**Background**

Science centres and technical colleges run by cities and regions want a full-size humanoid robot on a stand. It greets visitors in the gallery and serves as a teaching machine in the workshop. They buy by open tender, one or two at a time, and their own technicians look after it. We expect to build 100 a year.

**Goals**

- A human figure 1600 mm tall, with a moving head, two legs and five-fingered hands. On its stand it waves, marches on the spot and bows by 50 degrees.
- It holds 1 kg in each hand with the arm stretched out.
- For gait lessons it comes off the stand and hangs slack under the college's hoist. There it carries its weight on either leg with the knee bent by 35 degrees.
- It runs for an hour on its own battery.

**Constraints**

- The robot weighs at most 50 kg with its battery, so that two people can lift it, and at most 80 kg with the stand.
- One attendant moves it on its stand through a doorway 800 mm wide and 2000 mm high, with its arms lowered. In the gallery it must not roll, even on an uneven floor.
- No supply above 60 V d.c.
- There is a stop on the robot and another in the attendant's hand. After a stop or a loss of power, legs and trunk hold their pose; the arms may sink slowly.
- It wears ordinary laced shoes, size 38, which the centres replace from a shop.
- A failed drive in a limb or the trunk is exchanged as a unit with hand tools.
- Tenders of this kind close at about EUR 60,000, stand included.

---

**What the figure must carry**

I share out the 43 kg I aim for: head 1.4, chest with battery 9.5, waist and pelvis 6, each arm 3, each leg 10 (hip and thigh 6, shin 3, foot 1). These cases size the drives:

- Outstretched arm: the grip is 576 mm from the shoulder. 9.81 × (1 × 0.576 + 3 × 0.29) = 14 N m.
- Bow: about 17 kg above the waist at no more than 0.3 m gives 50 N m.
- One bent leg: with the foot flat and the hip over the ankle, the knee stands up to 137 mm forward. 39 kg × 9.81 × 0.137 = 52 N m.
- The same stance at the hip's roll axis: 9.81 × (23 × 0.09 + 10 × 0.18) = 38 N m.

**Five layout choices**

| Choice | Taken | Rejected | Why it loses |
|---|---|---|---|
| Joint drive | strain wave gear, 100 or 160 to 1 | planetary gear, 10 to 1 | 60 N m at the knee needs a 6 N m motor, ten times the present one. Even at 80 mm diameter its stack grows from 12 to about 67 mm, and the joint becomes wider than the shin |
| Hip | pitch drive inside a ring, roll drive behind it | drives one above the other | two 90 mm bodies put the axes 90 mm apart, not 14 |
| Ankle | drives in the calf, push rods | drives at the joint | a 64 mm drive does not fit a shoe about 60 mm wide inside at the ankle |
| Stand | post behind the pelvis | gantry overhead | raised hands reach 2.1 m above the floor, so a gantry clear of them fails the doorway |
| Chest | two flat plates, four blocks | one milled box | the billet would weigh about 15 kg |

**One joint module in five sizes**

Twenty-eight axes use one hollow module, 44, 54, 64, 80 or 90 mm across, with only three sizes of driver board. This repetition is the main answer to the price. Output bearing, gear, motor, encoder and board follow each other along a hollow shaft.

| Joint | Needs, N m | Rated / peak, N m |
|---|---|---|
| Shoulder | 14 | 22 / 54 |
| Elbow | 3.4 for the load, up to 2.9 for the forearm (half the arm's 3 kg, at 0.2 m) | 7.8 / 28 |
| Waist pitch | 50 | 67 / 157 |
| Hip roll | 38 | 67 / 157 |
| Knee | 52 | 60 / 150 |

Hips, knees and waist have nine spring brakes. Each holds 0.6 × 160 = 96 N m at the joint.

A link's ring slips over the motor housing, and its screws run through the gear into the output bearing. At the knee, friction under the screws falls short of the peak torque, so four 3 mm dowels take it: 150 / 0.0355 / 4 = 1060 N each, or 149 MPa in shear.

The hip's yaw drive has a single bearing that is tilted by both drives below it: √2 × 157 = 222 N m. A 75 mm crossed roller bearing takes 11.3 kN × 0.056 / 2 = 316 N m.

**Ankles inside shop shoes**

Two 64 mm modules in the calf turn 24 mm cranks. Their rods reach the heel 33 mm behind the ankle's centre and 16 mm to each side. Together they pitch the foot with 2 × 22 × 33 / 24 = 60 N m; opposed, they roll it with 29 N m. A printed last on the foot plate fills the shoe, so a low shoe of size 38 can be laced on.

**Hands and wrists**

The wrists take bought 30 mm actuators, since the smallest module is 44 mm across. Each hand has six worm gear motors, which hold a grip without current. A link bends each second joint with the first, which saves five motors a hand.

**A stand that leaves the legs free**

The post stands 185 mm behind the figure. The hip roll drives sweep about 140 mm round their yaw axes and clear it by 40 mm; their cables reach further out and pass it by little more than 10 mm. The robot's weight bends the post with 43 × 9.81 × 0.185 = 78 N m; a 50 × 6 steel tube gives way by 0.8 mm. The 500 mm steel plate is ballast as well, at 19.6 kg. Levelling castors roll, then lift the stand onto rubber pads.

**Materials and processes at 100 a year**

| Pieces | Material | Process | What it asks of the shape |
|---|---|---|---|
| Module housings, caps | aluminium 7075 | turned, drilled | concentric steps |
| Rotor and output shafts | stainless 303 | turned, ground | plain journals |
| Limb frames, yokes, crosses, forks | aluminium 7075 | milled | rounded inside corners, mostly 4.2 mm |
| Chest plates, apron | aluminium 6061 | laser-cut | flat, 3 mm |
| Neck mount, post foot, stand arm | aluminium 6061 | milled | few sides |
| Ankle cross | steel C45 | milled | a block with two bores |
| Push rods | aluminium 7075 | sawn, drilled | plain bar |
| Shells, hand skins, lasts | resin | printed | bonded inserts, as resin does not melt |
| Visor | polycarbonate | formed hot | one open curve |
| Finger links; pads | stainless 304; rubber | laser-cut; die-cut | flat |
| Stand plate; post | steel S235 | laser-cut; sawn tube | flat; square ends |

Eighteen moulds for the large shells, at perhaps EUR 8,000 each, would add EUR 1,440 to every robot of the first year. Printing needs none.

**Power, stops and cables**

A bought 44 V, 16 Ah pack stores 0.7 kWh at 4.2 V a cell. It ends its charge at 48 V, or 4.0 V a cell, which leaves about 0.6 kWh. Two switches in series feed the drive rail. Each has its own holding loop, which runs through both the button on the back and the radio stop's receiver. A stop halts the drives; 0.3 s later the rail opens and the brakes close. Four power wires, or two in neck and forearms, and a twisted data pair run from module to module. They pass through the hollow shafts at shoulder pitch and at the yaw axes of forearm, waist and neck, and in loops outside hips, knees and elbows. Bearings, gears, motors, brakes, encoders, computers, camera and foot sensors are bought too.

**Building and repairing it**

The stand comes first, then the pelvis, legs, trunk, neck and arms, the battery, most of the cables and last the shells. A module leaves its ring toward its output, so the link that it drives comes off first, with the fork's far cheek where there is one. Two screws keep the module shut on the bench. The hip's yaw drive comes out only with its leg. In each hand five of the six motors are soldered to the board.

**Check against the brief**

| Target | Verdict |
|---|---|
| 1600 mm tall | met |
| Wave, march, bow 50° | met; the waist bows to 60°, and a raised leg takes at most 10 × 9.81 × 0.4 = 39 N m of the hip's 67 |
| 1 kg, arm out | met by the arm's drives. With the palm down, long holds would load the wrist with about 1.7 N m against 1.6 rated, 3.5 peak. The controller turns the thumb up for these: the roll axis, 37 mm nearer the load, then bears 1.7 − 9.81 × 0.037 = 1.3 N m. The load then hangs on friction alone, and the grip that the fingers' 0.25 N m motors give has to be worked out |
| Weight on one leg, knee at 35° | met by the listed ratings; 43° is the limit with the foot flat |
| One hour on battery | to be tested; the pack allows a mean of about 600 W |
| 50 kg / 80 kg | met: 43 kg; 71 kg or slightly more with the stand as drawn, whose plate, post and castors alone weigh 28 kg; the 80 kg stays open for the wider stand |
| Doorway 800 × 2000 | met: 1695 high, about 500 wide, or 750 with the castors moved out. Whether one attendant gets the 50 mm wheels over a door sill is to be tested; if not, it needs larger castors |
| Does not roll, uneven floor | it can't roll on its four rubber pads; how uneven a floor they level isn't shown, and the castors' stroke has to be laid down |
| 60 V | met: 48 V when full, and a chopper keeps the rails under 50 V when drives brake |
| Two stops | met |
| Legs and trunk hold | on the stand met at hip roll and pitch, knees and waist; to be tested at hip yaw and ankles, which have no brakes. Missed off the stand, where the hoist must catch the robot. The four calf drives need brakes too, which makes them longer and the shin deeper; hip yaw has to be tested there as well, and slack and lifting eyes have to be worked out for a fall in mid-step |
| Size 38 shoes | met for low shoes; a high collar would foul the push rods |
| Drives exchanged as units | met for modules and wrist actuators; missed for the soldered motors in the hands, whose board must take their pins in sockets; a board layout with sockets 1.8 mm apart has to be worked out |
| EUR 60,000 | not costed; the shared modules, printed shells and flat chest plates serve it, but bought parts and hours have to be priced before release |

Weak spots:

- The pads stand only 125 mm to each side of the middle. A sideways push of 71 × 9.81 × 0.125 / 1.455 = 60 N at the shoulder tips the stand, so it needs a barrier, which isn't in the model and which the centres have yet to be asked for, and must be pushed low down. The castors must move out until the pads stand 300 mm to each side: 71 × 9.81 × 0.3 / 1.455 = 144 N. To front and back the pads stand 135 mm from the middle, and a bow carries the weight 17 × 0.3 / 71 = 0.072 m forward. At the bowed shoulder, 1.34 m up, a push of 71 × 9.81 × (0.135 − 0.072) / 1.34 = 33 N then tips the stand; with the pads at 350 mm it takes 144 N. So steady a stand is missed: how the plate reaches out to the castors has to be worked out, and the added steel against the 80 kg.
- Bare joints can pinch fingers, another reason for the barrier. In the workshop, where students come closer, the controller keeps hands and feet under 250 mm a second. The joints must also move only while the teacher holds down an enabling switch. That is missed: the switch's place in the two holding loops, and its plug, have to be worked out.
- Catalogue gears of these sizes may give only about 70% of the listed torque. That would leave the knee at 42 N m, just under the 43 that a bend of 35 degrees takes, the waist's pitch at 47 against 50, and the elbow at 5.5 against up to 6.3. A longer cup would make the knee wider than the shin. But rated torque is a matter of life in steady running, and for short loads 70% of the peak still leaves 0.7 × 150 = 105 N m at the knee, 0.7 × 157 = 110 at the waist and 0.7 × 28 = 20 at the elbow. So a gear set for each of these three joints goes on the bench under its load before we order, and the controller limits how long these poses are held.
- Near the ends of ankle travel the rod force at peak torque rises from 2.3 to about 5.3 kN. The controller trims the torque there to 2.3 / 5.3 = 43% of the peak, which keeps the rods at 2.3 kN.
- The controller also keeps arm and chest apart, and thigh and pelvis.

The model that follows doesn't have the wider stand, the calf brakes, the sockets in the hands or the enabling switch yet. Release waits for these, for the hoist's slack and lifting eyes, for the hands' grip, the castors' stroke and the centres' consent to a barrier, for the costing, and for the tests.

design.py (build123d, millimetres) builds the pieces and their assembly, and ends with product, the parts list, where each made piece names the folder of its shop programs. Its other words: bodies: what moves as one, the first standing still; joins: how the copies of a body hold; joints: a tree, each at 0 in the pose drawn; loops: pins that close a linkage; couples: gears, screws, belts and cables; order: each copy with the way it comes from, and how far; show: about six seconds of the product at work; yearly: how many are made in a year; spec: the ratings, loads, sizes and flows of such a product; drives: what moves each axis; tools: tool points with their payload; harnesses: wires and cables with their ends, holds and runs, cut to length; tolerances: datums, sizes and fits that matter, by piece. Part 1 of 5:

FILE: design.py
"""It faces -y; its left side is +x."""
import math
from bisect import bisect
from collections import defaultdict
from dataclasses import dataclass, replace
from functools import cache
from itertools import accumulate

from build123d import *


# ---- Skeleton. Heights count from the top of the stand's plate.
HEIGHT = 1600
HIP_X, HIP_Z = 90, 864  # where hip yaw and hip roll meet
CROSS_DROP = 14  # from a roll axis to its pitch axis, at hips and waist
THIGH, SHIN, ANKLE_HEIGHT = 347, 401, 100
WAIST_Z = 1033  # roll axis
SHOULDER_X, SHOULDER_Z, SHOULDER_RISE = 152, 1360, 45  # the pitch axis rises outward
ARM_OFFSET = 19  # the arm's axis passes outside the roll axis
ARM_YAW_DROP, UPPER_ARM = 153, 225  # from the shoulder
FOREARM_YAW_DROP, FOREARM = 120, 214  # from the elbow
WRIST_LINK = 37
HIP_PITCH, SHOULDER_ROLL = (-60, 120), (-10, 150)  # ranges that shape the shells
NECK_YAW_Z, NECK_PITCH_Z, NECK_ROLL_Z = 1353, 1420, 1468

SIDES = {1: "left", -1: "right"}
LEG_SPREAD = 1.3
LEG_TURN = {1: 0, -1: 8}  # toes outward
ARM_SPREAD = {1: 18.5, -1: 21}
ELBOW_BEND = 8
WRIST_BEND = {1: -2, -1: 6}
FINGER_BEND = {1: 0, -1: 13}
THUMB_SPREAD = {1: 25, -1: 20}

# ---- Skin. Rows: height, x from and to, y from and to, fullness (back, front)
WALL = 2.5
THIN_WALL = 2
HEAD_ROWS = [(1409, -46, 46, -88, 22, 2.1, -36), (1452, -55, 55, -92, 47, 2.1, -24), (1474, -63, 63, -95, 67, 2.2, -13), (1510, -68, 68, -97, 78, 2.2, -8),
             (1545, -65, 65, -92, 76, 2.2, -8), (HEIGHT, -58, 58, -82, 68, 2.2, -8)]
HEAD_ENDS = dict(start=(27, "dome"), end=(36, "dome"))
NECK_ROWS = [(1334, -54, 54, -42, 45, 2.3, 0), (1346, -47.5, 47.5, -36.5, 40, 2.3, 0), (1364, -42.5, 42.5, -31, 37, 2.3, 0), (1388, -41, 41, -29, 36, 2.3, 0), (1420, -42, 42, -30, 36, 2.3, 0),
             (1455, -41, 41, -30, 36, 2.3, 0)]
NECK_RIM, NECK_EAR = 1423, (6, 27)  # under the head: the rim, and y and radius of the ears that rise from it beside the nodding axis
CHEST_ROWS = [(1087, -90, 90, -82, 106, (5, 3), -41), (1100, -97, 97, -86, 112, (5, 3), -41), (1125, -101, 101, -89, 116, (5, 2.8), -41), (1185, -105, 105, -93, 117, (5, 2.6), -41),
              (1245, -107, 107, -91, 117, (5, 2.6), -41), (1272, -100, 100, -85, 114, (5, 2.5), -41), (1293, -78, 78, -75, 102, (4, 2.4), -41), (1306, -54, 54, -63, 84, (3.5, 2.3), -41),
              (1312, -32, 32, -52, 62, (3, 2.2), -41)]
PELVIS_ROWS = [(828, -96, 96, -52, 50, 3.5, 0), (870, -112, 112, -72, 62, 3.8, 0), (915, -123, 123, -82, 70, 4, 0), (955, -124.5, 124.5, -83, 72, 4, 0), (982, -124.5, 124.5, -83, 72, 4, 0)]
PELVIS_ENDS = dict(end=(7, "flat"))
PELVIS_V = [(5, 835), (62, 898), (132, 950)]  # the edge of a leg opening: tip, middle, hip
THIGH_ROWS = [(-286, -30, 35, -33, 21, (4, 2.4), 0), (-262, -35, 44, -42, 27, (3.4, 2.1), 0), (-230, -42, 51, -51, 34, (3, 1.9), 0), (-175, -44, 57, -57, 44, (2.6, 1.9), 0),
              (-120, -35, 56, -50, 44, (2.6, 2.1), 0), (-83, -21, 49, -37, 35, (3, 2.8), 0)]
THIGH_FACET = [(30, -48, -135), (0, -38, -275), (45, -28, -215)]  # three points of the flat whose edge is the crease down each thigh
SHIN_ROWS = [(-323, -24, 24, -27, 34, (4, 2.4), 0), (-295, -29, 29, -38, 45, (4, 2.3), 0), (-250, -38, 38, -56, 55, (5, 2.3), 0), (-215, -42, 42, -61, 57, (5, 2.3), 0),
             (-175, -44, 44, -62, 57, (4.5, 2.3), 0), (-128, -44, 44, -59, 54, (4, 2.3), 0), (-100, -41, 41, -50, 40, (3.4, 2.3), 0), (-75, -34, 34, -37, 22, (3.4, 2.5), 0)]
ARM_ROWS = [(-145, -11, 49, -30, 30, 2.1, 0), (-120, -12, 50, -31, 31, 2.2, 0), (-85, -12, 50, -32, 32, 2.3, 0), (-50, -10, 49, -31, 31, 2.4, 0), (-18, -6, 46, -27, 27, 2.4, 0)]
ARM_SHELL_TOP, ARM_CABLE_Z = [(-20, -61), (56, -21)], -88  # the slanted upper edge, and where the elbow's cable comes out
SLEEVE_ROWS = [(-207, -18, 18, -23.3, 23.3, 3.7, 0), (-165, -20, 20, -22.3, 22.3, 2.7, 0), (-121, -22.5, 22.5, -22.5, 22.5, 2.1, 0)]
WRIST_ROWS = [(-43.5, -20.5, 20.5, -18, 18, 4, 0), (-30, -20.5, 20.5, -18.5, 18.5, 4, 0), (-16, -18.5, 18.5, -20, 20, 4, 0), (-1, -15.5, 15.5, -20.3, 20.3, 4, 0), (15.5, -15.5, 15.5, -20.3, 20.3, 4, 0)]
PALM_ROWS = [(-99, -4, 18, -41.5, 41.5, 3.6, 0), (-84, -8, 22, -43, 43, 3.6, 0), (-70, -11, 22.5, -43, 43, 3.3, 0), (-55, -19, 22.5, -42, 42, 3, 0), (-38, -26, 23, -37, 37, 2.8, 0),
             (-22, -26.5, 23.5, -29, 29, 2.9, 0), (-7, -23.5, 23.5, -23, 23, 3.3, 0)]
THUMB_ROWS = [(-9, -9, 9, -10.5, 12.5, 3, 1), (3, -10.5, 10.5, -11, 13, 3, 1), (18, -11, 12, -11.5, 13.5, 3, 1), (37, -11, 11, -11.5, 13.5, 3, 1)]  # the ball of the thumb, about its first joint
SOLE_ROWS = [(0, -44, 44, -150, 60, (2.6, 2.5), -85), (12, -48, 48, -182, 65, (2.6, 2.5), -85), (26, -47, 47, -185, 64, (2.6, 2.5), -85)]
UPPER_ROWS = [(26, -45, 45, -182, 62, (2.8, 2.5), -80), (43, -45.5, 45.5, -179, 63, (3, 2.5), -72), (57, -43, 43, -162, 63, (3, 2.5), -58), (70, -39.5, 39.5, -128, 62, (3.2, 2.5), -38),
              (84, -36, 36, -93, 61, (3.4, 2.5), -17), (100, -32.5, 32.5, -64, 60, (3.6, 2.5), -3), (120, -29, 29, -48, 59.5, (3.6, 2.5), 0)]

# ---- Fits and fasteners
PRESS, SLIP, BOND = 0.02, 0.04, 0.05  # on the diameter
SEAT, FLOAT, RETAINED = 0.005, 0.015, 0.025  # the grip of a bearing's pressed ring, the play of one that slides, and of one that is set in retaining compound
LEAD = 0.3  # lead-in chamfer
CUTTER = 4.2  # inside corners of milled links
CLEARANCE = {2: 2.4, 2.5: 2.9, 3: 3.4, 4: 4.5, 5: 5.5, 6: 6.6, 8: 9}  # ISO 273
PITCH = {2: 0.4, 2.5: 0.45, 3: 0.5, 4: 0.7, 5: 0.8, 6: 1, 8: 1.25}
CAP_HEAD = {2: (3.8, 2, 1.5), 2.5: (4.5, 2.5, 2), 3: (5.5, 3, 2.5), 4: (7, 4, 3), 5: (8.5, 5, 4), 6: (10, 6, 5), 8: (13, 8, 6)}  # ISO 4762: across, high, key
BUTTON_HEAD = {2.5: (4.7, 1.5, 1.5), 3: (5.7, 1.65, 2), 4: (7.6, 2.2, 2.5), 5: (9.5, 2.75, 3)}  # ISO 7380
SCREW_LENGTHS = (4, 5, 6, 8, 10, 12, 14, 16, 20, 25, 30, 35, 40, 45, 50, 60, 70)
INSERT_D, INSERT_LENGTH = 4, 6
TIE_MOUNT = (10, 3.5)  # square, high
BOSS_D, BOSS_BORE, BOSS_FLOOR = 10, 6.6, 2.5  # screw bosses of the shells


# ---- Joint modules. z runs from the output face back to the cap
@dataclass(frozen=True)
class Driver:
    """What the modules with one size of driver board share. Bearings are bore, outside, width."""
    name: str
    board: float
    thick: float
    bore: float  # for the wires
    cam_bearing: tuple
    tail_bearing: tuple
    cheek_bearing: tuple
    pin_circle: float  # of the motor's three pins
    sockets: float  # apart
    plug: str
    cap: float  # outside
    thread: float
    discs: tuple  # outside of the encoder's disc on the output, and of that on the motor
    post_circle: float  # of the encoder's two posts, which carry the board, and of its four pins

    pilot = property(lambda d: d.thread + 0.2)
    rim = property(lambda d: d.thread - 3)  # the bore that centres the encoder
    posts = property(lambda d: polar(d.post_circle, POST_ANGLES))
    encoder_pins = property(lambda d: polar(d.post_circle, [ENCODER_ANGLE + math.degrees((2 * k - 3) * ENCODER_PITCH / d.post_circle) for k in range(4)]))


SMALL = Driver("small", 27, 1.2, 4.4, (6, 10, 3), (8, 12, 3.5), (22, 0, 1), 23, 11.4, "JST SH 4", cap=30.8, thread=28, discs=(11, 16), post_circle=20.6)
MEDIUM = Driver("medium", 35, 1.2, 6, (8, 12, 3.5), (12, 18, 4), (30, 37, 4), 31, 13.5, "JST XH 6", cap=38.8, thread=36, discs=(15, 23), post_circle=28)
LARGE = Driver("large", 52, 1.6, 10, (12, 18, 4), (15, 21, 4), (35, 44, 5), 46.5, 20, "Micro-Fit 2x3", cap=58, thread=54, discs=(20, 30), post_circle=44)
CAP_PITCH, CAP_PILOT, CAP_THREAD, CAP_ROOM, CAP_ROOF, SPANNER_HOLE = 0.5, 3.5, 4, 2.5, 1.5, 2.6
DISC_GAP, DISC_T, ENCODER_Z, ENCODER_ROOM = 0.3, 0.85, (2.7, 4.4), 6.5  # heights above the rear wall
ENCODER_POST, ENCODER_PIN, ENCODER_PITCH, BOARD_HOLE = 3.8, 0.4, 1.27, 2.2
POST_ANGLES, ENCODER_ANGLE = (90, 270), 58
LIP, END_FLOAT, WAVE_ROOM = 1, 0.5, 0.7  # behind a bearing: its shoulder, the gap at a sliding ring, and the fitted height of a wave spring
WAVE_FREE = {SMALL: 1.1, MEDIUM: 1.4, LARGE: 1.4}  # the wave spring's free height
PIN_D, PIN_WAY, PIN_ANGLES = 0.8, 1.8, (166, 180, 194)
BRAKE_D, BRAKE_T, BRAKE_BORE, BRAKE_CIRCLE = 42, 8, 17, 36
BULKHEAD_D, BULKHEAD_T, BULKHEAD_HUB, SEAL = 65.5, 1.2, (42.5, 3), 2  # between gear and motor, where there is a brake
RING_DOWEL, RING_DOWEL_ANGLES = (3, 16), (60, 120, 240, 300)
DOWEL_PLAY = 0.1  # of a module's dowels in a link, which its pilot centres
CAM_FLAT, CAM_PLAY, DISC_FLAT, DISC_PLAY = 0.35, 0.03, 0.45, 0.1  # depth of the driving flats, and play on the diameter
BRAKE_SCREWS, BRAKE_PINS = (45, 225), (-8, 8)
TIE_ANGLES = (0, 180)  # the two screws that keep a loose module shut
SPIGOT = 2


@dataclass(frozen=True)
class Module:
    name: str
    driver: Driver
    od: float
    barrel: float  # the motor housing, on which a link's ring sits
    gear: int  # frame size: the pitch circle in tenths of an inch
    ratio: int
    ring: float  # outside of circular spline and output bearing
    spline: float  # width
    cup: float  # length
    cam: float  # bore of the wave generator
    bearing: float  # width of the output bearing
    flange: float
    pilot: float
    mount: tuple  # bolt circle, screw, count
    output: tuple
    hub: tuple  # the flexspline's screws
    hub_t: float
    tie: tuple  # screw, length
    motor: tuple  # stator outside, stator bore, rotor bore
    stack: float
    winding: float  # at each end of the stack
    torque: float  # of the motor, N m
    rated: float
    peak: float
    speed: float
    brake: bool = False
    pinned: bool = False  # dowels tie the circular spline to the link, where the screws' grip is under the peak torque

    pitch_d = property(lambda m: m.gear * 2.54)
    gear_end = property(lambda m: m.bearing + m.cup)
    spline_z = property(lambda m: m.gear_end - m.spline)
    seat = property(lambda m: m.gear_end + max(m.mount[1], 2.5))  # where a link's ring bears
    stack_z = property(lambda m: m.gear_end + (2 if m.brake else 1) + m.winding)
    stack_end = property(lambda m: m.stack_z + m.stack)
    wall_z = property(lambda m: m.stack_end + (BRAKE_T if m.brake else m.winding) + 1)
    wall_end = property(lambda m: m.wall_z + m.driver.tail_bearing[2] + LIP)
    tail_z = property(lambda m: m.wall_z - WAVE_ROOM)
    collar = property(lambda m: max(m.cam, m.motor[2]) + 2)
    board_z = property(lambda m: m.wall_end + ENCODER_ROOM)
    cheek_z = property(lambda m: m.board_z + m.driver.thick + CAP_ROOM + CAP_ROOF + END_FLOAT)  # where the cheek bearing begins
    tie_z = property(lambda m: m.seat - 0.3 - m.tie[1])
    hub_d = property(lambda m: m.hub[0] + 2.4 * m.hub[1])
    dowel = property(lambda m: 2 if m.output[1] < 4 else 3)


A = Module("A", SMALL, od=44, barrel=31, gear=11, ratio=100, ring=40, spline=4, cup=9.5, cam=12, bearing=8, flange=26, pilot=10, mount=(35, 2, 4), output=(20, 2.5, 4),
           hub=(13, 2, 4), hub_t=1.2, tie=(2, 16), motor=(28, 17, 11), stack=8, winding=2, torque=0.07, rated=4, peak=11, speed=180)
B = Module("B", MEDIUM, od=54, barrel=39, gear=14, ratio=100, ring=50, spline=4.5, cup=11, cam=15, bearing=8, flange=34, pilot=16, mount=(44, 2.5, 6), output=(27, 3, 4),
           hub=(17, 2.5, 4), hub_t=1.5, tie=(2, 16), motor=(36, 23, 15), stack=9, winding=2, torque=0.13, rated=7.8, peak=28, speed=180)
C = Module("C", MEDIUM, od=64, barrel=48, gear=17, ratio=100, ring=60, spline=5, cup=12.5, cam=18, bearing=10, flange=42, pilot=22, mount=(54, 3, 6), output=(34, 4, 6),
           hub=(19, 3, 6), hub_t=1.5, tie=(2.5, 20), motor=(44, 28, 20), stack=12, winding=2.5, torque=0.32, rated=22, peak=54, speed=180)
D = Module("D", LARGE, od=80, barrel=65, gear=25, ratio=160, ring=77, spline=7, cup=17, cam=28, bearing=11, flange=56, pilot=30, mount=(71, 3, 6), output=(46, 5, 6),
           hub=(32, 5, 6), hub_t=2, tie=(2, 25), motor=(60, 43, 33), stack=12, winding=3, torque=0.6, rated=60, peak=150, speed=150, brake=True, pinned=True)
E = Module("E", LARGE, od=90, barrel=67, gear=25, ratio=160, ring=85, spline=7, cup=17, cam=28, bearing=14, flange=60, pilot=34, mount=(75, 4, 6), output=(50, 5, 6),
           hub=(32, 5, 6), hub_t=2, tie=(3, 25), motor=(60, 43, 33), stack=14, winding=3.5, torque=0.7, rated=67, peak=157, speed=150, brake=True)
MODULES = (A, B, C, D, E)
# The hip's yaw has the gear and motor of C on a larger output bearing, which is tilted by the roll and pitch drives. It lies in the rim under the pelvis shell
H = replace(C, name="H", flange=54, tie=(2, 12))
RIM_D, RIM_H = 78, 15
RIM_BEARING, RIM_RELIEF, RIM_BOLTS, RIM_GRIP = 75, (59, 0.5), (68, 2.5, 8), 5  # the relief clears the inner ring: across, deep
TIE_SINK = (4.2, 2.1)  # for the heads of its tie screws: across, deep

# ---- Yoke and cross of hips and waist
CROSS_RING, CROSS_FLANGE = 14, (50, 57)  # width; y from and to
YOKE_GAP, YOKE_T, YOKE_W, YOKE_RING = 55, 9, 50, 14
YOKE_FACE = YOKE_GAP + YOKE_T
CROSS_NOSE, EYE_Y, EYE_T, EYE_D, EYE_TAB = -46, -47.5, 6, 44, 34
EYE_BEARING = (20, 32, 7)
PITCH_FACE = CROSS_RING / 2 + E.seat
HIP_CHIN, COWL_WALL, COWL_SCREW = (44, 73), 1.5, -59  # the hip's cross runs on under its ring
COWL_ROWS = {1: [(7, -47, 47, -74, 47, 2, 0), (20, -47, 47, -71, 47, 2, 0), (32, -47, 47, -62, 47, 2, 0), (41, -47, 47, -50, 47, 2, 0)],  # along the pitch axis: x, y from and to, z from and to
             -1: [(-34, -35, 35, -49, 33, 2, 0), (-26, -42, 42, -64, 41, 2, 0), (-16, -46, 46, -71.5, 45.5, 2, 0), (-7, -47, 47, -74, 47, 2, 0)]}
WAIST_PLATE = [(EYE_TAB / 2, YOKE_FACE - 0.5), (EYE_TAB / 2, 50), (37, 50), (41, 9), (33, -2), (23, -28)]  # half of its outline, downward from the roll axis. The top narrows, to pass between the fork's cheeks in a sideways bow
WAIST_CAP, WAIST_CAP_SCREWS = (30, 4), [(-15, 23), (15, 23)]  # the cap: reach under the roll axis, thick
GUARD = [(0, 38), (48, 38), (46, 6), (33, -8), (19, -2), (5, 16), (4, 28), (0, 28)]  # out from a cheek of the waist's fork, and above its axis
GUARD_Y, GUARD_T, GUARD_FOOT, GUARD_WINDOW = -17, 6, (4, 21, 10), (30, 11, 22, 15)  # the window: place, long

# ---- Pelvis and stand
PELVIS_Z = (HIP_Z + YOKE_FACE + C.seat, WAIST_Z - YOKE_FACE)
PELVIS_BAR, PELVIS_TONGUE, PELVIS_Y = 52, 64, (-69, 66)
PELVIS_WINDOW = (44, 16, 30)  # x, wide, long
SHEET = 3.04
PELVIS_SCREWS = [(x, z) for x in (-68, 68) for z in (954, 921)]
HUB_BOARD, HUB_Y, HUB_HOLES = (68, 84), -12, (54, 72)
BOARD_T, STANDOFF = 1.6, 6
PLATE_D, PLATE_T, PLATE_Y = 500, 12.7, 30
CASTOR_H, CASTOR_PLATE, CASTOR_HOLES, CASTOR_GRID = 82, 73, 58, (250, 270)  # the grid is that of the pads
DECK = CASTOR_H + PLATE_T
POST_D, POST_WALL, POST_Y, POST_SPOT = 50, 6, 185, 11
FOOT_D, FOOT_T, FOOT_BOSS, FOOT_H, FOOT_CIRCLE = 112, 26, 64, 44, 92
STAND_ARM_T, STAND_ARM_W, STAND_SOCKET = 22, 46, 46
CLAMP_EARS, CLAMP_SLIT, CLAMP_Y, CLAMP_PLAY = (44, 47), 2, 38, 0.1  # behind the post; ears: wide, reach
STOP_AT, STOP_BOX = (-100, 140), (68, 42, 76)  # box: square, base, whole height
WAIST_DOWEL, WAIST_DOWEL_Y = (6, 20), 51
INLET_X, INLET_D, INLET_WALL, INLET_L = -48, 9, 5, 14  # the charging socket

# ---- Leg
THIGH_DEPTH, THIGH_CROTCH, THIGH_NECK = 30, -76, -6
HIP_FLANK = [(-26, -6), (-16, -72), (-15, -95), (15, -95), (6, THIGH_CROTCH), (26, -6)]  # y and z of the fork's edges; the notch takes the roll drive when the leg swings back
HIP_CHEEK_T, KNEE_CHEEK_T, HIP_CHEEK_END = 7, 6, -114
KNEE_RING, KNEE_NECK, KNEE_BRIDGE = 18, 26, (43, 58)  # the bridge: above the knee, from and to
KNEE_FACE = -KNEE_RING / 2 - D.seat
THIGH_SCREWS = [(17, -128), (2, -256)]
SHIN_TOP, SHIN_FLANGE, SHIN_HEAD = -64, 8, (42, 13)  # the head: wide, its back
SHIN_BAR, SHIN_SLOT = (24, 16), 27
ANKLE_DRIVES, ANKLE_FACE, ANKLE_RING = (-150, -218), 20, 16
SHIN_FRONT = ANKLE_FACE - C.seat - ANKLE_RING
SHIN_SCREWS = [(0, -92), (0, -275)]
CRANK, CRANK_T, CRANK_DIP, CRANK_BOSS = 24, 5, 11, 15
CRANK_D, CRANK_SINK = 45, (8.5, 2.2)  # the screws' heads lie flush, since the upper rod passes over the lower crank: across, deep
ROD_D, ROD_Y, HEEL_X, HEEL_Y = 11, 40, 16, 33
ROD_SLOT = (16.5, 21, 134)  # in the back of the shin's shell, about its lower rim: x, wide, long
BALL_D, BALL_W, ROD_EYE, ROD_STUD, ROD_START = 16, 12, (22, 6), 42, 30
ROD_PIN, ROD_NUT, CRANK_PIN_L, HEEL_PIN_L = 8, (13, 4), 24, 43  # the ball's bore, which is also the stud's thread; nut: across, high
ANKLE_CROSS, ANKLE_PIN, BUSH = (14, 40, 14), 6, (6, 8, 6)
LUG_W, LUG_T, LUG_TOP, BLOCK_T = 16, 7, 7.5, 10
SOLE_T, FOOT_PLATE_T, SENSOR = 26, 8, (46, 22, 34)  # sensor: across, high, bolt circle
FOOT_PLATE_Z = SOLE_T - ANKLE_HEIGHT
BLOCK_Z = FOOT_PLATE_Z + FOOT_PLATE_T + SENSOR[1]

# ---- Chest
WAIST_REACH, WAIST_BRIDGE, WAIST_W = 66, 8, 58
CHEST_Z = WAIST_Z + CROSS_DROP + WAIST_REACH + D.seat
CHEST_DEPTH, BASE_W, BASE_T = 70, 120, 10  # between the plates
CHEST_SCREWS = [(-72, 1104), (72, 1104), (-23, 1296), (23, 1296)]
KEY_Z, KEY_D, KEY_W, KEY_END, LAMP_D = 1237, 60, 24, 1118, 36  # the dark window and its lit button
BATTERY, BATTERY_Z, BATTERY_FEET = (160, 62, 148), 1192, [(x, z) for x in (-70, 70) for z in (1165, 1250)]
COMPUTER, COMPUTER_Z, COMPUTER_HOLES = (100, 26, 54), (1184, 1242), (88, 42)
POWER_BOARD, POWER_Z, POWER_HOLES = (120, 66), 1232, (110, 56)
RECEIVER, RECEIVER_AT, STOP_WAY = (48, 17, 18), (-38, 1279), (26, 1279)  # the radio stop, and the slot for its lead
BACK_STOP, BACK_STOP_D, BACK_STOP_L, BACK_STOP_WALL = (115, 1282), 16, 24, 4  # y and z of the stop button on the back
NECK_MOUNT, LIFT_X = (146, 10), 66
NECK_RING, NECK_WEB, NECK_WINDOW, NECK_CHEEK, BRACKET_T = 8, 20, (12, 9), 5, 4
NECK_SCREWS = (1375, 1389)
HEAD_OPENING = [(NECK_PITCH_Z - 15, 140, 46), (NECK_ROLL_Z - 14, 60, 46), (NECK_ROLL_Z + 8, 54, 44)]  # height, half width and half depth; it flares for the head's roll
CAMERA, CAMERA_Z, CAMERA_HOLES, CAMERA_SPACER = (60, 25, 22), 50, 45, 30  # above the neck's roll axis
HEAD_SCREWS, HEAD_SEAM, VISOR_SEAM = [(-28, 1538), (28, 1538)], 14, -48
VISOR_T, VISOR_TRIM = 2.3, 1  # 3 mm sheet as it is after forming, and the rim that is cut off

# ---- Arm and hand
SHOULDER_REACH, SHOULDER_BRIDGE, SHOULDER_W, SHOULDER_RING, SHOULDER_EYE = 43, 7, 44, 14, 54
MOUNT_W, MOUNT_Z, MOUNT_RING, MOUNT_SCREWS = 58, (9, 49), 10, (22, 43)
ARM_RING, ARM_WINDOW, ARM_SCREWS = 8, 66, [(16, -56), (28, -56)]
ELBOW_LINK, ELBOW_D, ELBOW_FLANGE, ELBOW_BLEND, ELBOW_WINDOW = (36, 28), 59, 25, 2.5, (10, 34)  # the link and its window: wide, deep or long
ELBOW_RING, ELBOW_RING_X, SCREW_WAY = 10, -4, 6.5  # the seat of the module inside the link, and the holes that reach the flange's screws
ELBOW_FACE = ELBOW_RING_X - B.seat
FOREARM_DEPTH, FOREARM_BRIDGE, FOREARM_WINDOW, FOREARM_CUP = 19, -32, (32, -54), (48, -64)  # window and cup: across, and z of the middle or the top
WRIST_D, WRIST_L, WRIST_CIRCLE, EAR_D, EAR_T = 30, 26, 16, 22, 3
WRIST_SOCKET, WRIST_LEAD = (6, 12, 13), 4.2  # an actuator's socket, in a notch of its case, and how far behind the case its lead leaves
WRIST_WEB, WRIST_COVER, WRIST_COVER_OPEN, COVER_BOSS = 5, 1.5, -8, 7  # the cover's wall, and the height above which only its two cheeks stand
STEM_T, STEM_END, STEM_TIE, SLEEVE_SCREWS = 5, -196, -162, [(-6, -147), (6, -147)]
KNUCKLE, FINGER_PITCH = (7, -92), 18  # x and z from the wrist's roll axis
FINGER_T, FINGER_W, SKIN_Y = 15.6, 17, 1.5  # the skin at a joint, and its middle
TIPS = {"Finger": (37, 18), "Middle finger": (41, 18), "Little finger": (31, 18), "Thumb": (33, 3)}  # length, and lean toward the palm
BONE_Y, BONE_W, BONE_EYE, JOINT_GAP = (3, 8.5), 7, 14, 8.2  # the gap: from a joint's axis to the skin of the other bone
TIP_Y, TIP_W, TIP_TANG = (-3.5, 1.5), 11.6, (-2.5, -15, 5)  # the outer bone, and x, z and width of its end
LINK_Y, LINK_T, LINK_D, LINK_CRANK, LINK_ANGLES, LINK_WAY = 1.8, 0.91, 4.5, 4.5, (-50, 215), 13.2  # the link's pins, on the gearbox and on the straight digit's tip
FINGER_PIN, FINGER_BUSH, LINK_PIN, SET_SCREW, PAD = (3, 12, 5), (3, 4.5, 5), (2.5, 6), (3, 5), (12, 8, 2)  # the pin: across, long, head
SWING_AT, THUMB_REACH, THUMB_Z = (7, 27, -51), 25, -65  # the thumb swings about an axis along the hand, and bends so far out from it
THUMB_SWING, THUMB_BEND, FINGER_CLOSE = 75, (-55, -8), 75
THUMB_HOLLOW, THUMB_SLOT = (13.5, 17, -27), (-45.5, -32)  # in the palm: y of its side, its radius and z of its roof; z of the slot for the carrier
FINGER_MOTOR, MOTOR_SHIFT, MOTOR_SCREWS, MOTOR_PINS = (12, 10, 34), -3.5, (12, 17), (14, 1.8, 5)  # pins: height, pitch, count
GEARBOX, HAND_SPACER, HAND_BOARD_T, PALM_SEAM = 20, 13, 1.2, 16
PALM_SCREWS, HAND_BOARD_SCREWS = (8, (-29, -65)), [(0, -42), (-5, -76)]
HAND_PLATE = [(8, 0), (8, -15), (18, -25), (18, -48), (35.5, -68), (35.5, -83)]  # half of its outline
HAND_OUTLINE = [(16, -21), (16, -47), (34, -53), (37.5, -72), (37.5, -81)]  # half of the board
HAND_SOCKET, THUMB_SOCKET = (0, -26), (3.5, -33)


# ---- Sockets of the power and hub boards: plug, place on the board, nets from pin 1 on
def bus(rail, limb, contacts=2):
    """contacts: how many share each pole."""
    return (*[rail] * contacts, *["GND"] * contacts, f"CAN{limb}H", f"CAN{limb}L")


def trunk(rail):
    return (rail, rail, "GND", "CHARGE", "CHARGE", rail, "GND", "GND", *bus("", "_SP_", 0))


POWER_SOCKETS = {"J1": ("XT60", (-46, -15), ("GND", "VBAT")), "J2": ("Micro-Fit 2x5", (-12, -23), trunk("VLEGS")),
                 "J3": (MEDIUM.plug, (38, 19.5), bus("VLEFT", "_LA_")), "J4": (MEDIUM.plug, (-42, 19.5), bus("VRIGHT", "_RA_")), "J5": ("JST GH 4", (13, 25), bus("VNECK", "_NK_", 1)),
                 "J6": (LARGE.plug, (21.5, -23), bus("VWAIST", "_SP_")),
                 "J7": ("JST XH 10", (-20, 27), ("VMOTION", "GND", *[net for limb in ("_RA_", "_SP_", "_NK_", "_LA_") for net in bus("", limb, 0)])),
                 "J8": ("JST XH 2", (0, 27), ("VVISION", "GND")), "J9": ("JST GH 2", (46, -12), ("VLAMP", "GND")),
                 "J10": ("JST SH 4", (23, 28.5), ("FEED_A", "LOOP_A", "FEED_B", "LOOP_B")), "J11": ("JST SH 6", (34, 28.5), ("VLAMP", "GND", "LOOP_A", "RUN_A", "LOOP_B", "RUN_B"))}
HUB_SOCKETS = {"J1": ("Micro-Fit 2x5", (0, 34), trunk("+48V")), "J2": (LARGE.plug, (21, -22), bus("VHIP_L", "_LL_")), "J3": (LARGE.plug, (-21, -22), bus("VHIP_R", "_RL_")),
               "J4": (MEDIUM.plug, (23, 8), bus("VCALF_L", "_LL_")), "J5": (MEDIUM.plug, (-23, 8), bus("VCALF_R", "_RL_")), "J6": (LARGE.plug, (-22, -6), bus("VSPINE", "_SP_")),
               "J7": ("JST XH 4", (-6, -35), ("CHARGE", "CHARGE", "GND", "GND"))}


# ---- Lofted bodies
UPRIGHT = Plane((0, 0, 0), x_dir=(0, 0, 1), z_dir=(0, 1, 0))  # rows run up z; "above" is the back


def section(x, y0, y1, z0, z1, n, mid, slope, side):
    """The outline across X at x: y0 to y1 wide at height mid, z0 to z1 high. n: 2 an ellipse, 3 full, 6 nearly square; (above, below) if they differ. Both halves lean in from mid by slope, the draft."""
    y, half, edges = (y0 + y1) / 2, (y1 - y0) / 2, []
    for high, power in zip((z1 - mid, z0 - mid), n if isinstance(n, tuple) else (n, n)):
        if abs(high) < 1e-6:
            edges.append(Edge.make_line((x, y1, mid), (x, y0, mid)))
            continue
        lean = min(slope * abs(high), 0.6 * half)
        turns = [k * math.pi / 400 for k in range(401)]
        rise = [abs(math.sin(t)) ** (2 / power) if 0 < k < 400 else 0 for k, t in enumerate(turns)]
        fine = [complex(y + (half - lean * r) * math.copysign(abs(math.cos(t)) ** (2 / power), math.cos(t)), mid + high * r) for t, r in zip(turns, rise)]
        run = [0, *accumulate(abs(b - a) for a, b in zip(fine, fine[1:]))]
        spots = [(bisect(run, s := run[-1] * k / 12) - 1, s) for k in range(1, 12)]
        flat = [fine[0], *(fine[i] + (fine[i + 1] - fine[i]) * ((s - run[i]) / (run[i + 1] - run[i])) for i, s in spots), fine[-1]]
        points = [Vector(x, p.real, p.imag) for p in flat]
        ways = [Vector(0, -lean, way * high).normalized() * (run[-1] / 12) for way in (1, -1)]
        edges.append(Edge.make_spline(points, ways, parameters=list(range(13)), scale=False))
    return Wire([edges[side < 0], Edge.make_line((x, y0, mid), (x, y1, mid))] if side else edges)


def rounded(s, depth, how):
    """Rows that close the end s over depth: a "dome", a barrel about "y" or "z" (which narrows at its tip, for draft), or "flat" with an edge of that radius."""
    x, y0, y1, z0, z1, n, mid = s
    y, out = (y0 + y1) / 2, []
    for f in (0.12, 0.2, 0.3, 0.4, 0.5, 0.6, 0.7, 0.8, 0.87, 0.93, 0.97, 0.99, 1):
        fy, fz = {"dome": (f, f), "y": (1, f), "z": (f, 1 - (1 - f) ** 4 * 1.3), "flat": (1, 1)}[how]
        edge = abs(depth) * (1 - f) * (how == "flat")
        out.append((x + depth * (1 - math.sqrt(1 - f * f)), y + (y0 - y) * fy + edge, y + (y1 - y) * fy - edge, mid + (z0 - mid) * fz + edge, mid + (z1 - mid) * fz - edge, n, mid))
    return out


def even(rows):
    """Rows at even steps, on curves that pass through the given ones and never overshoot them: a loft through uneven sections bulges."""
    flat = [(*r[:5], *(r[5] if isinstance(r[5], tuple) else (r[5], r[5])), r[6]) for r in rows]
    steps = [math.hypot(b[0] - a[0], max(abs(v - u) for u, v in zip(a[1:5], b[1:5]))) for a, b in zip(flat, flat[1:])]
    rates = [[(v - u) / h for u, v in zip(a, b)] for a, b, h in zip(flat, flat[1:], steps)]
    slopes = [rates[0], *([2 * p * q / (p + q) if p * q > 0 else 0 for p, q in zip(a, b)] for a, b in zip(rates, rates[1:])), rates[-1]]
    out, count = [], min(max(round(sum(steps) / 15), 20), 40)
    for i in range(count):
        s, k = i * sum(steps) / (count - 1), 0
        while k < len(steps) - 1 and s > steps[k]:
            s, k = s - steps[k], k + 1
        t, h = s / steps[k], steps[k]
        r = [(1 + 2 * t) * (1 - t) ** 2 * a + t * (1 - t) ** 2 * h * p + t * t * (3 - 2 * t) * b + t * t * (t - 1) * h * q for a, b, p, q in zip(flat[k], flat[k + 1], slopes[k], slopes[k + 1])]
        out.append((*r[:5], (r[5], r[6]), r[7]))
    return out


def laid(rows, wall, start, end, past):
    rows = [(*r[:5], r[5] if len(r) > 5 else 2.5, r[6] if len(r) > 6 else (r[3] + r[4]) / 2) for r in rows]
    if wall:
        slope = lambda k, i: (rows[min(k + 1, len(rows) - 1)][i] - rows[max(k - 1, 0)][i]) / (rows[min(k + 1, len(rows) - 1)][0] - rows[max(k - 1, 0)][0])
        rows = [(r[0], *(r[i] + wall * math.hypot(1, slope(k, i)) * (1 if i % 2 else -1) for i in range(1, 5)), *r[5:]) for k, r in enumerate(rows)]
    for way, how in ((1, start), (-1, end)):
        first, rest = (rows[0], rows[1:]) if way > 0 else (rows[-1], rows[-2::-1])
        first = (first[0] + way * (wall if how else -past * bool(wall)), *first[1:])
        rows = ((rounded(first, way * max(how[0] - wall, 1), how[1]) if how else [first]) + rest)[::way]
    return even(rows)


def body(rows, wall=0.0, start=None, end=None, side=0, past=1.0, draft=0.0, at=UPRIGHT):
    """A smooth solid along X through rows (x, y0, y1, z0, z1, n, mid); n and mid may be left off; mid = z0 (a flat bottom) is for solid bodies with square or dome ends only.
    start, end: (depth, "dome", "y", "z" or "flat") closes that end inside the first or last x, round or with an edge radius, and the next row lies further in than depth; None cuts it square and leaves it open.
    With wall: the room inside, which runs past an open end. side: 1 or -1 gives only what lies above or below mid; a room then reaches 1 past it, so that a half shell is the one less the other. at: where X, Y and Z lie."""
    rows = [(*r[:6], r[6] - side * bool(wall)) for r in laid(rows, wall, start, end, past)]
    near = [(rows[max(k - 1, 0)], rows[min(k + 1, len(rows) - 1)]) for k in range(len(rows))]
    steep = [min(math.hypot(1, max(abs(b[1] - a[1]), abs(b[2] - a[2])) / (b[0] - a[0])), 4) for a, b in near]
    return Solid.make_loft([at * section(*r, math.tan(math.radians(draft)) * s, side) for r, s in zip(rows, steep)])


# ---- Shared features
X, Y, Z = Vector(1, 0, 0), Vector(0, 1, 0), Vector(0, 0, 1)
ON_FACE = (Align.CENTER, Align.CENTER, Align.MIN)


def facing(origin, way, across):
    """A place whose z points along way, and its x along across."""
    return Plane(origin, x_dir=across, z_dir=way).location


def front(y):
    """The sketch plane (x, z) at that y; it extrudes toward the front."""
    return Plane.XZ.offset(-y)


def flank(x):
    """The sketch plane (y, z) at that x; it extrudes toward +x."""
    return Plane.YZ.offset(x)


def polar(d, angles):
    return [(d / 2 * math.cos(math.radians(a)), d / 2 * math.sin(math.radians(a))) for a in angles]


def grid(wide, long):
    return [(x * wide / 2, y * long / 2) for x in (-1, 1) for y in (-1, 1)]


def bolt_circle(pattern, first):
    d, _, count = pattern
    return polar(d, [(45 if count == 4 else first) + 360 * k / count for k in range(count)])


def mirrored(half):
    return [*half, *[(-x, y) for x, y in half[::-1] if x]]


def paddle(d, wide, reach):
    """A round end about the origin that runs out on tangents to a square end at y = reach."""
    turn = math.atan2(reach, wide / 2) - math.copysign(math.acos(d / 2 / math.hypot(wide / 2, reach)), reach)
    x, y = d / 2 * math.cos(turn), d / 2 * math.sin(turn)
    with BuildSketch() as outline:
        with BuildLine():
            Polyline((x, y), (wide / 2, reach), (-wide / 2, reach), (-x, y))
            ThreePointArc((-x, y), (0, -math.copysign(d / 2, reach)), (x, y))
        make_face()
    return outline.sketch


def span(x0, x1, y0, y1, mode=Mode.ADD):
    Polygon((x0, y0), (x1, y0), (x1, y1), (x0, y1), align=None, mode=mode)


def inside_corners(outline):
    """The corners of a sketch that a cutter leaves round."""
    face, found = outline.sketch_local.face(), []
    for corner in face.vertices():
        at = Vector(corner)
        ways = [e.tangent_at(end) * (1 - 2 * end) for e in face.edges() for end in (0, 1) if (e.position_at(end) - at).length < 1e-4]
        if (ways[0] + ways[1]).length > 0.05 and not face.is_inside(at + (ways[0] + ways[1]).normalized() * 0.05):
            found.append(corner)
    return found


def half_section(*corners):
    """The sketch of a turned piece from (diameter, z) or (diameter, z, chamfer)."""
    at, points = [Vector(c[0] / 2, c[1]) for c in corners], []
    for k, corner in enumerate(corners):
        points += [at[k] + (other - at[k]).normalized() * corner[2] for other in (at[k - 1], at[(k + 1) % len(at)])] if len(corner) > 2 else [at[k]]
    with BuildSketch(Plane.XZ) as outline:
        Polygon(*points, align=None)
    return outline.sketch


def drill(at, points, d, start, depth, mode=Mode.SUBTRACT):
    with Locations(*[at * Pos(x, y, start) for x, y in points]):
        Cylinder(d / 2, depth, align=ON_FACE, mode=mode)


def bore(at, d, start, depth, both=False):
    """A seat with a lead-in at its mouth."""
    far = [(d, start + depth - LEAD), (d + 2 * LEAD, start + depth)] if both else [(d, start + depth)]
    revolve(at * half_section((0, start), (d + 2 * LEAD, start), (d, start + LEAD), *far, (0, start + depth)), Axis(at), mode=Mode.SUBTRACT)


HERE, CENTRE = Location(), [(0, 0)]


@dataclass
class Screws:
    """A pattern of screws. The heads bear at z = start of the place at; the shanks run along its z through grip, then into a thread of that depth."""
    at: Location
    points: list
    d: float
    grip: float
    depth: float
    start: float = 0
    button: bool = False
    blind: bool = True

    @property
    def length(self):
        return max(n for n in SCREW_LENGTHS if n <= self.grip + self.depth - 3.2 * PITCH[self.d] * self.blind + 1e-6)

    def clear(self):
        drill(self.at, self.points, CLEARANCE[self.d], self.start, self.grip)

    def tap(self):
        drill(self.at, self.points, self.d, self.start + self.grip, self.depth)

    def threads(self):
        ends = [[tuple((self.at * Pos(x, y, self.start + self.grip + z)).position) for z in (0, self.depth)] for x, y in self.points]
        return [{"male": False, "d": self.d, "pitch": PITCH[self.d], "from": a, "to": b} for a, b in ends]


def mount_screws(m, at, thick):
    """Through a link's ring and the whole gear, into the output bearing's outer ring; at the hip's yaw, into the gear housing."""
    start, end = (m.spline_z, m.bearing + RIM_RELIEF[1]) if m is H else (m.bearing, 1)
    return Screws(at * facing((0, 0, m.seat + thick), -Z, X), bolt_circle(m.mount, 30), m.mount[1], thick + m.seat - start, start - end, blind=False)


def output_screws(m, at, thick):
    return Screws(at, bolt_circle(m.output, 0), m.output[1], thick, m.bearing - 0.5, start=-thick, button=True)


def ring_seat(m, at, thick, both=False):
    """Bore and screw holes of the ring that carries a module."""
    bore(at, m.barrel, m.seat, thick, both)
    drill(at, bolt_circle(m.mount, 30), CLEARANCE[m.mount[1]], m.seat, thick)
    ring_dowel_holes(m, at, DOWEL_PLAY, m.seat, thick)


def ring_dowel_holes(m, at, play, start, depth):
    if m.pinned:
        drill(at, polar(m.mount[0], RING_DOWEL_ANGLES), RING_DOWEL[0] + play, start, depth)


def output_seat(m, at, thick, recess=None):
    """Pilot bore, dowel hole and screw holes of the face that a module's output drives."""
    bore(at * Rot(180, 0, 0), m.pilot, 0, recess or thick)
    drill(at, polar(m.output[0], [90]), m.dowel + DOWEL_PLAY, -(recess or thick), recess or thick)
    output_screws(m, at, thick).clear()


def bearing_seat(at, size, thick):
    bore(at, size[1] - SEAT, 0, size[2])
    drill(at, CENTRE, size[1] - 3, 0, thick)


def make_ring(inside, outside, width):
    with BuildPart() as ring:
        Cylinder(outside / 2, width, align=ON_FACE)
        Hole(inside / 2)
    return ring.part


def raceway(size, play=0):
    """Where a ball bearing's rings part. The row of balls is a ridge of the inner ring, in the groove of the outer."""
    inside, outside, width = size
    land, balls = (inside + share * (outside - inside) + 2 * play for share in (0.32, 0.7))
    low, high = 0.3 * width - play, 0.7 * width + play
    return (land, 0), (land, low), (balls, low), (balls, high), (land, high), (land, width)


def make_inner_ring(size):
    with BuildPart() as ring:
        revolve(half_section((size[0], 0), *raceway(size), (size[0], size[2])), Axis.Z)
    return ring.part


def make_outer_ring(size):
    with BuildPart() as ring:
        revolve(half_section((size[1], 0), (size[1], size[2]), *raceway(size, 0.05)[::-1]), Axis.Z)
    return ring.part


def make_screw(d, length, button=False):
    across, high, key = (BUTTON_HEAD if button else CAP_HEAD)[d]
    head = [(across, 0.2 * high), (1.25 * key, high)] if button else [(across, high)]
    with BuildPart() as screw:
        revolve(half_section((0, -length), (d, -length), (d, 0), (across, 0), *head, (0, high)), Axis.Z)
        with BuildSketch(Plane.XY.offset(high)):
            RegularPolygon(key / 2, 6, major_radius=False)
        extrude(amount=-0.55 * high, mode=Mode.SUBTRACT)
    return screw.part


def make_insert():
    with BuildPart() as insert:
        drill(HERE, CENTRE, INSERT_D, -INSERT_LENGTH, INSERT_LENGTH, Mode.ADD)
        Hole(1.5)
    return insert.part


def make_tie_mount(on_d=None):
    """The cable lies along x. on_d: the round piece that its pad is stuck to."""
    side, high = TIE_MOUNT
    with BuildPart() as mount:
        with BuildSketch(front(0)):
            Polygon(*mirrored([(side / 2, -1 if on_d else 0), (side / 2, 1), (3, high)]), align=None)
            span(-2, 2, 1, high - 1, Mode.SUBTRACT)
        extrude(amount=side / 2, both=True)
        if on_d:
            drill(facing((-side, 0, -on_d / 2), X, Y), CENTRE, on_d, 0, 2 * side)
    return mount.part


def make_dowel(d, length, *tapped):
    with BuildPart() as pin:
        revolve(half_section((0, 0), (d, 0, LEAD), (d, length, LEAD), (0, length)), Axis.Z)
        for screw in tapped:
            screw.tap()
    return pin.part


def make_nut(d, across, high):
    with BuildPart() as nut:
        with BuildSketch():
            RegularPolygon(across / 2, 6, major_radius=False)
            Circle(d / 2, mode=Mode.SUBTRACT)
        extrude(amount=high)
    return nut.part


# ---- The pieces of a joint module, each drawn about the middle of the output face
def hub_screws(m):
    return Screws(facing((0, 0, m.bearing + 2 * m.hub_t), -Z, X), bolt_circle(m.hub, 30), m.hub[1], 2 * m.hub_t, m.bearing - 1)


def hub_dowels(m):
    """One between each two screws. They carry the peak torque in shear, at under 170 MPa."""
    return [tuple(Vector(x, y).rotate(Axis.Z, 180 / m.hub[2]))[:2] for x, y in bolt_circle(m.hub, 30)]


def board_screws(m):
    """Through the driver board and the encoder's posts into the rear wall."""
    driver = m.driver
    return Screws(facing((0, 0, m.board_z + driver.thick), -Z, X), [(x, -y) for x, y in driver.posts], 2, driver.thick + ENCODER_ROOM, m.wall_end - m.wall_z, blind=False)


RIM_SCREWS = Screws(HERE, bolt_circle(RIM_BOLTS, 0), RIM_BOLTS[1], RIM_GRIP, RIM_H - H.bearing, start=H.bearing - RIM_GRIP, blind=False)


def tie_screws(m):
    if m is H:  # from behind, sunk in the motor housing's flange
        sunk = TIE_SINK[1]
        return Screws(facing((0, 0, m.seat), -Z, X), polar(m.mount[0], TIE_ANGLES), m.tie[0], m.seat - m.spline_z - sunk, m.spline_z - m.bearing - RIM_RELIEF[1], start=sunk, blind=False)
    return Screws(HERE, polar(m.mount[0], TIE_ANGLES), m.tie[0], m.gear_end - m.tie_z, m.seat - m.gear_end, start=m.tie_z, blind=False)


def brake_screws(wall_z):
    grip = LARGE.tail_bearing[2] + LIP
    return Screws(facing((0, 0, wall_z + grip), -Z, X), polar(BRAKE_CIRCLE, BRAKE_SCREWS), 2, grip, 4.5)


def gear_holes(m, start, depth):
    drill(HERE, bolt_circle(m.mount, 30) + polar(m.mount[0], TIE_ANGLES), CLEARANCE[m.mount[1]], start, depth)


def make_gear_housing(m):
    seat, rib, end = m.ring + PRESS, round(m.pitch_d + 2), m.seat - 0.2
    with BuildPart() as housing:
        revolve(half_section((seat, 1, LEAD), (m.od, 1, 1), (m.od, end, LEAD), (seat, end, LEAD), (seat, m.spline_z), (rib, m.spline_z), (rib, m.bearing), (seat, m.bearing)), Axis.Z)
        gear_holes(m, m.bearing, m.spline_z - m.bearing)
    return housing.part


def make_rim_housing():
    """The gear housing of the hip's yaw. Its rim holds the larger bearing, which is screwed to it from the output side."""
    seat, spline, rib, end = RIM_BEARING + PRESS, H.ring + PRESS, round(H.pitch_d + 2), H.seat - 0.2
    relief, floor = RIM_RELIEF[0], H.bearing + RIM_RELIEF[1]
    with BuildPart() as housing:
        revolve(half_section((seat, 1, LEAD), (RIM_D, 1, 0.5), (RIM_D, RIM_H, 1), (H.od, RIM_H), (H.od, end, LEAD), (spline, end, LEAD), (spline, H.spline_z), (rib, H.spline_z),
                             (rib, floor), (relief, floor), (relief, H.bearing), (seat, H.bearing)), Axis.Z)
        for screws in (RIM_SCREWS, mount_screws(H, HERE, 0), tie_screws(H)):
            screws.tap()
    return housing.part

def make_motor_housing(m):
    driver, stator, neck, run_out, end = m.driver, m.motor[0] + BOND, m.wall_end - CAP_PILOT, m.wall_end - 2 * CAP_PITCH, m.wall_end + CAP_THREAD
    tail, step = driver.tail_bearing[1] + FLOAT, m.gear_end + BULKHEAD_T
    mouth = [(stator, step, LEAD), (BULKHEAD_D, step), (BULKHEAD_D, m.gear_end, LEAD)] if m.brake else [(stator, m.gear_end, LEAD)]
    with BuildPart() as housing:
        revolve(half_section(*mouth, (m.ring - PRESS, m.gear_end, LEAD), (m.ring - PRESS, m.seat), (m.barrel - SLIP, m.seat), (m.barrel - SLIP, neck, LEAD),
                             (driver.pilot - PRESS, neck), (driver.pilot - PRESS, run_out - CAP_PITCH), (driver.thread, run_out), (driver.thread, end, 0.4), (driver.rim, end, LEAD), (driver.rim, m.wall_end),
                             (tail - 2.4, m.wall_end), (tail - 2.4, m.wall_end - LIP), (tail, m.wall_end - LIP), (tail, m.wall_z, LEAD),
                             (m.motor[0] - 1.2, m.wall_z), (m.motor[0] - 1.2, m.stack_end), (stator, m.stack_end)), Axis.Z)
        drill(HERE, bolt_circle(m.mount, 30), CLEARANCE[m.mount[1]], m.gear_end, m.seat - m.gear_end)
        ring_dowel_holes(m, HERE, -PRESS, m.gear_end, m.seat - m.gear_end)
        ties = tie_screws(m)
        if m is H:
            drill(ties.at, ties.points, TIE_SINK[0], 0, ties.start)
            drill(ties.at, ties.points, CLEARANCE[ties.d], 0, m.seat - m.gear_end)
        else:
            ties.tap()
        board_screws(m).tap()
        drill(HERE, polar(driver.pin_circle, PIN_ANGLES), PIN_WAY, m.wall_z, m.wall_end - m.wall_z)
        if m.brake:
            brake_screws(m.wall_z).clear()
            drill(HERE, polar(BRAKE_CIRCLE, BRAKE_PINS), PIN_WAY, m.wall_z, m.wall_end - m.wall_z)
    return housing.part


def make_bulkhead():
    """Keeps the gear's grease from motor and brake. Its rim lies between circular spline and motor housing."""
    hub, high = BULKHEAD_HUB
    seat = E.collar + 2 * SEAL
    with BuildPart() as wall:
        revolve(half_section((seat, 0, LEAD), (BULKHEAD_D - BOND, 0), (BULKHEAD_D - BOND, BULKHEAD_T), (hub, BULKHEAD_T), (hub, high), (seat - SEAL, high), (seat - SEAL, SEAL), (seat, SEAL)), Axis.Z)
    return wall.part


def make_wave_spring(driver):
    thick, outside = 0.15, driver.tail_bearing[1] - 0.3
    middle = (WAVE_ROOM - thick) / 2
    angles = range(0, 360, 15)
    heights = [middle + (middle + 0.1) * math.cos(math.radians(3 * angle)) for angle in angles]
    rims = [Edge.make_spline([Vector(*at, z) for at, z in zip(polar(d, angles), heights)], periodic=True) for d in (outside - 2, outside)]
    with BuildPart() as spring:
        add(Solid.extrude(Face.make_surface_from_curves(*rims), Z * thick))
    return spring.part


def make_module_cap(driver):
    """An end bell that a hook spanner screws down on the housing's pilot and shoulder, clear of the board; z = 0 is the back of the rear wall.
    Its trunnion guards the sockets, and the bearing of a fork's far cheek slides on it."""
    ceiling, trunnion = ENCODER_ROOM + driver.thick + CAP_ROOM, driver.cheek_bearing[0]
    roof = ceiling + CAP_ROOF
    top = roof + END_FLOAT + driver.cheek_bearing[2]
    with BuildPart() as cap:
        revolve(half_section((driver.pilot, -CAP_PILOT, 0.2), (driver.cap, -CAP_PILOT), (driver.cap, roof, 0.5), (trunnion - FLOAT, roof), (trunnion - FLOAT, top, LEAD),
                             (trunnion - 3, top, 0.5), (trunnion - 3, ceiling), (driver.thread, ceiling), (driver.thread, 0), (driver.pilot, 0)), Axis.Z)
        drill(facing((0, 0, ENCODER_ROOM), Y, X), CENTRE, SPANNER_HOLE, -driver.cap, 2 * driver.cap)
    return cap.part


def rotor_flats(m):
    """x of each flat, and z from and to."""
    disc = (BRAKE_BORE - DISC_PLAY) / 2 - DISC_FLAT
    return [((m.cam - CAM_PLAY) / 2 - CAM_FLAT, m.spline_z, m.gear_end)] + [(way * disc, m.stack_end, m.tail_z) for way in (1, -1) if m.brake]


def flatted_bore(d, left, right, start, depth):
    with BuildSketch(Plane.XY.offset(start)) as outline:
        Circle(d / 2)
        span(left - d / 2, d / 2 - right, -d, d, Mode.INTERSECT)
    extrude(outline.sketch, amount=depth, dir=Z, mode=Mode.SUBTRACT)


def make_rotor_shaft(m):
    """The cam is bonded on a seat with one flat; the brake's disc floats on two. The bearing inside the cam takes the gear's thrust both ways, and is set in retaining compound."""
    (tube, _, width), seat, journal = m.driver.cam_bearing, m.driver.cam_bearing[1] + RETAINED, m.driver.tail_bearing[0]
    step, end = BRAKE_BORE - DISC_PLAY if m.brake else journal + 1.2, m.wall_end + DISC_GAP + DISC_T
    with BuildPart() as shaft:
        revolve(half_section((seat, m.spline_z, LEAD), (m.cam - CAM_PLAY, m.spline_z, LEAD), (m.cam - CAM_PLAY, m.gear_end), (m.collar, m.gear_end), (m.collar, m.stack_z, LEAD),
                             (m.motor[2] - BOND, m.stack_z), (m.motor[2] - BOND, m.stack_end, LEAD), (step, m.stack_end), (step, m.tail_z), (journal - RETAINED, m.tail_z),
                             (journal - RETAINED, end, LEAD), (tube + 0.4, end), (tube + 0.4, m.spline_z + width + 0.5), (seat - 1.6, m.spline_z + width + 0.5),
                             (seat - 1.6, m.spline_z + width), (seat, m.spline_z + width)), Axis.Z)
        for x, low, high in rotor_flats(m):
            with Locations((x + math.copysign(1, x), 0, low)):
                Box(2, m.cam, high - low, align=ON_FACE, mode=Mode.SUBTRACT)
    return shaft.part


def make_output_shaft(m):
    """Clamps the flexspline, leads the wires through the motor and brings the output's angle back to the encoder."""
    tube, nose, face, end = m.driver.cam_bearing[0], m.bearing - 3, m.bearing + m.hub_t, m.wall_end + ENCODER_Z[1]
    with BuildPart() as shaft:
        revolve(half_section((m.driver.bore, nose), (tube - PRESS, nose, LEAD), (tube - PRESS, face), (m.hub_d, face), (m.hub_d, face + m.hub_t), (tube + 1.2, face + m.hub_t),
                             (tube + 1.2, m.spline_z), (tube - RETAINED, m.spline_z), (tube - RETAINED, end, LEAD), (m.driver.bore, end)), Axis.Z)
        hub_screws(m).clear()
    return shaft.part


def make_output_flange(m):
    """The crossed roller bearing's inner ring, with its spigot, and the dowels for link and flexspline."""
    tube = m.driver.cam_bearing[0]
    with BuildPart() as ring:
        revolve(half_section((tube, -SPIGOT, 1), (m.pilot - SLIP, -SPIGOT, LEAD), (m.pilot - SLIP, 0), (m.flange, 0), (m.flange, m.bearing), (tube, m.bearing)), Axis.Z)
        drill(HERE, polar(m.output[0], [90]), m.dowel, -SPIGOT, SPIGOT, Mode.ADD)
        drill(HERE, hub_dowels(m), m.hub[1], m.bearing, m.hub_t - 0.05, Mode.ADD)
        output_screws(m, HERE, 0).tap()
        hub_screws(m).tap()
    return ring.part


def make_output_bearing(m):
    """The crossed roller bearing's outer ring."""
    with BuildPart() as ring:
        revolve(half_section((m.flange + 4, 1), (m.ring, 1), (m.ring, m.bearing), (m.flange + 0.1, m.bearing), (m.flange + 0.1, 3), (m.flange + 4, 3)), Axis.Z)
        mount_screws(m, HERE, 0).tap()
        tie_screws(m).clear()
        drill(HERE, polar(m.mount[0], TIE_ANGLES), CAP_HEAD[m.tie[0]][0] + 0.3, 0, m.tie_z)
    return ring.part


def make_rim_bearing():
    """The outer ring of the hip yaw's crossed roller bearing."""
    with BuildPart() as ring:
        revolve(half_section((H.flange + 4, 1), (RIM_BEARING, 1), (RIM_BEARING, H.bearing), (H.flange + 0.1, H.bearing), (H.flange + 0.1, 3), (H.flange + 4, 3)), Axis.Z)
        RIM_SCREWS.clear()
        drill(HERE, RIM_SCREWS.points, CAP_HEAD[RIM_SCREWS.d][0] + 0.3, 0, RIM_SCREWS.start)
    return ring.part


def make_seal(shaft):
    with BuildPart() as seal:
        revolve(half_section((shaft, 0), (shaft + 2 * SEAL, 0), (shaft + 2 * SEAL, SEAL), (shaft + 2.6, SEAL), (shaft + 2.6, 0.8), (shaft, 1.4)), Axis.Z)
    return seal.part


def make_circular_spline(m):
    with BuildPart() as ring:
        drill(HERE, CENTRE, m.ring, m.spline_z, m.spline, Mode.ADD)
        drill(HERE, CENTRE, m.pitch_d + 0.1, m.spline_z, m.spline)
        gear_holes(m, m.spline_z, m.spline)
        ring_dowel_holes(m, HERE, PRESS, m.spline_z, m.spline)
    return ring.part


def make_flexspline(m):
    tube, outside, wall = m.driver.cam_bearing[0], m.pitch_d - 0.2, 0.4
    with BuildPart() as cup:
        revolve(half_section((tube, m.bearing), (m.hub_d, m.bearing), (m.hub_d, m.bearing + wall), (outside, m.bearing + wall), (outside, m.gear_end - END_FLOAT), (outside - 2 * wall, m.gear_end - END_FLOAT),
                             (outside - 2 * wall, m.bearing + 2 * wall), (m.hub_d, m.bearing + 2 * wall), (m.hub_d, m.bearing + m.hub_t), (tube, m.bearing + m.hub_t)), Axis.Z)
        hub_screws(m).clear()
        drill(HERE, hub_dowels(m), m.hub[1] + SEAT, m.bearing, m.hub_t)
    return cup.part


def make_wave_generator(m):
    """The cam in its flexible bearing; the groove is the gap between the races."""
    outside, back = m.pitch_d - 1.2, m.gear_end - END_FLOAT
    with BuildPart() as cam:
        revolve(half_section((0, m.spline_z), (outside, m.spline_z), (outside, back), (0.92 * outside, back), (0.86 * outside, m.gear_end - 2),
                             (0.8 * outside, back), (m.cam + 3, back), (m.cam + 3, m.gear_end), (0, m.gear_end)), Axis.Z)
        flatted_bore(m.cam, -1, CAM_FLAT, m.spline_z, m.spline)
    return cam.part


def make_stator(m):
    outside, inside, _ = m.motor
    low, high = m.stack_z - m.winding, m.stack_end + m.winding
    with BuildPart() as stator:
        revolve(half_section((inside + 1, low), (outside - 3, low), (outside - 3, m.stack_z), (outside, m.stack_z), (outside, m.stack_end), (outside - 3, m.stack_end),
                             (outside - 3, high), (inside + 1, high), (inside, m.stack_end), (inside, m.stack_z)), Axis.Z)
        drill(HERE, polar(m.driver.pin_circle, PIN_ANGLES), PIN_D, high, m.board_z + m.driver.thick + 0.6 - high, Mode.ADD)
    return stator.part


def make_rotor(m):
    with BuildPart() as rotor:
        drill(HERE, CENTRE, m.motor[1] - 1, m.stack_z, m.stack, Mode.ADD)
        drill(HERE, CENTRE, m.motor[2], m.stack_z, m.stack)
    return rotor.part


def make_brake():
    """Coil, springs, armature and end plate; it hangs under the rear wall, z = 0."""
    inside = BRAKE_BORE + 5
    with BuildPart() as brake:
        revolve(half_section((inside, 0), (BRAKE_D, 0), (BRAKE_D, -BRAKE_T), (inside, -BRAKE_T), (inside, 0.8 - BRAKE_T), (BRAKE_D - 2, 0.8 - BRAKE_T), (BRAKE_D - 2, 3 - BRAKE_T), (inside, 3 - BRAKE_T)), Axis.Z)
        brake_screws(0).tap()
        drill(HERE, polar(BRAKE_CIRCLE, BRAKE_PINS), PIN_D, 0, E.board_z - E.wall_z + LARGE.thick + 0.6, Mode.ADD)
    return brake.part


def make_brake_disc():
    with BuildPart() as disc:
        drill(HERE, CENTRE, BRAKE_D - 3, 0, 1.8, Mode.ADD)
        flatted_bore(BRAKE_BORE, DISC_FLAT, DISC_FLAT, 0, BRAKE_T)
    return disc.part
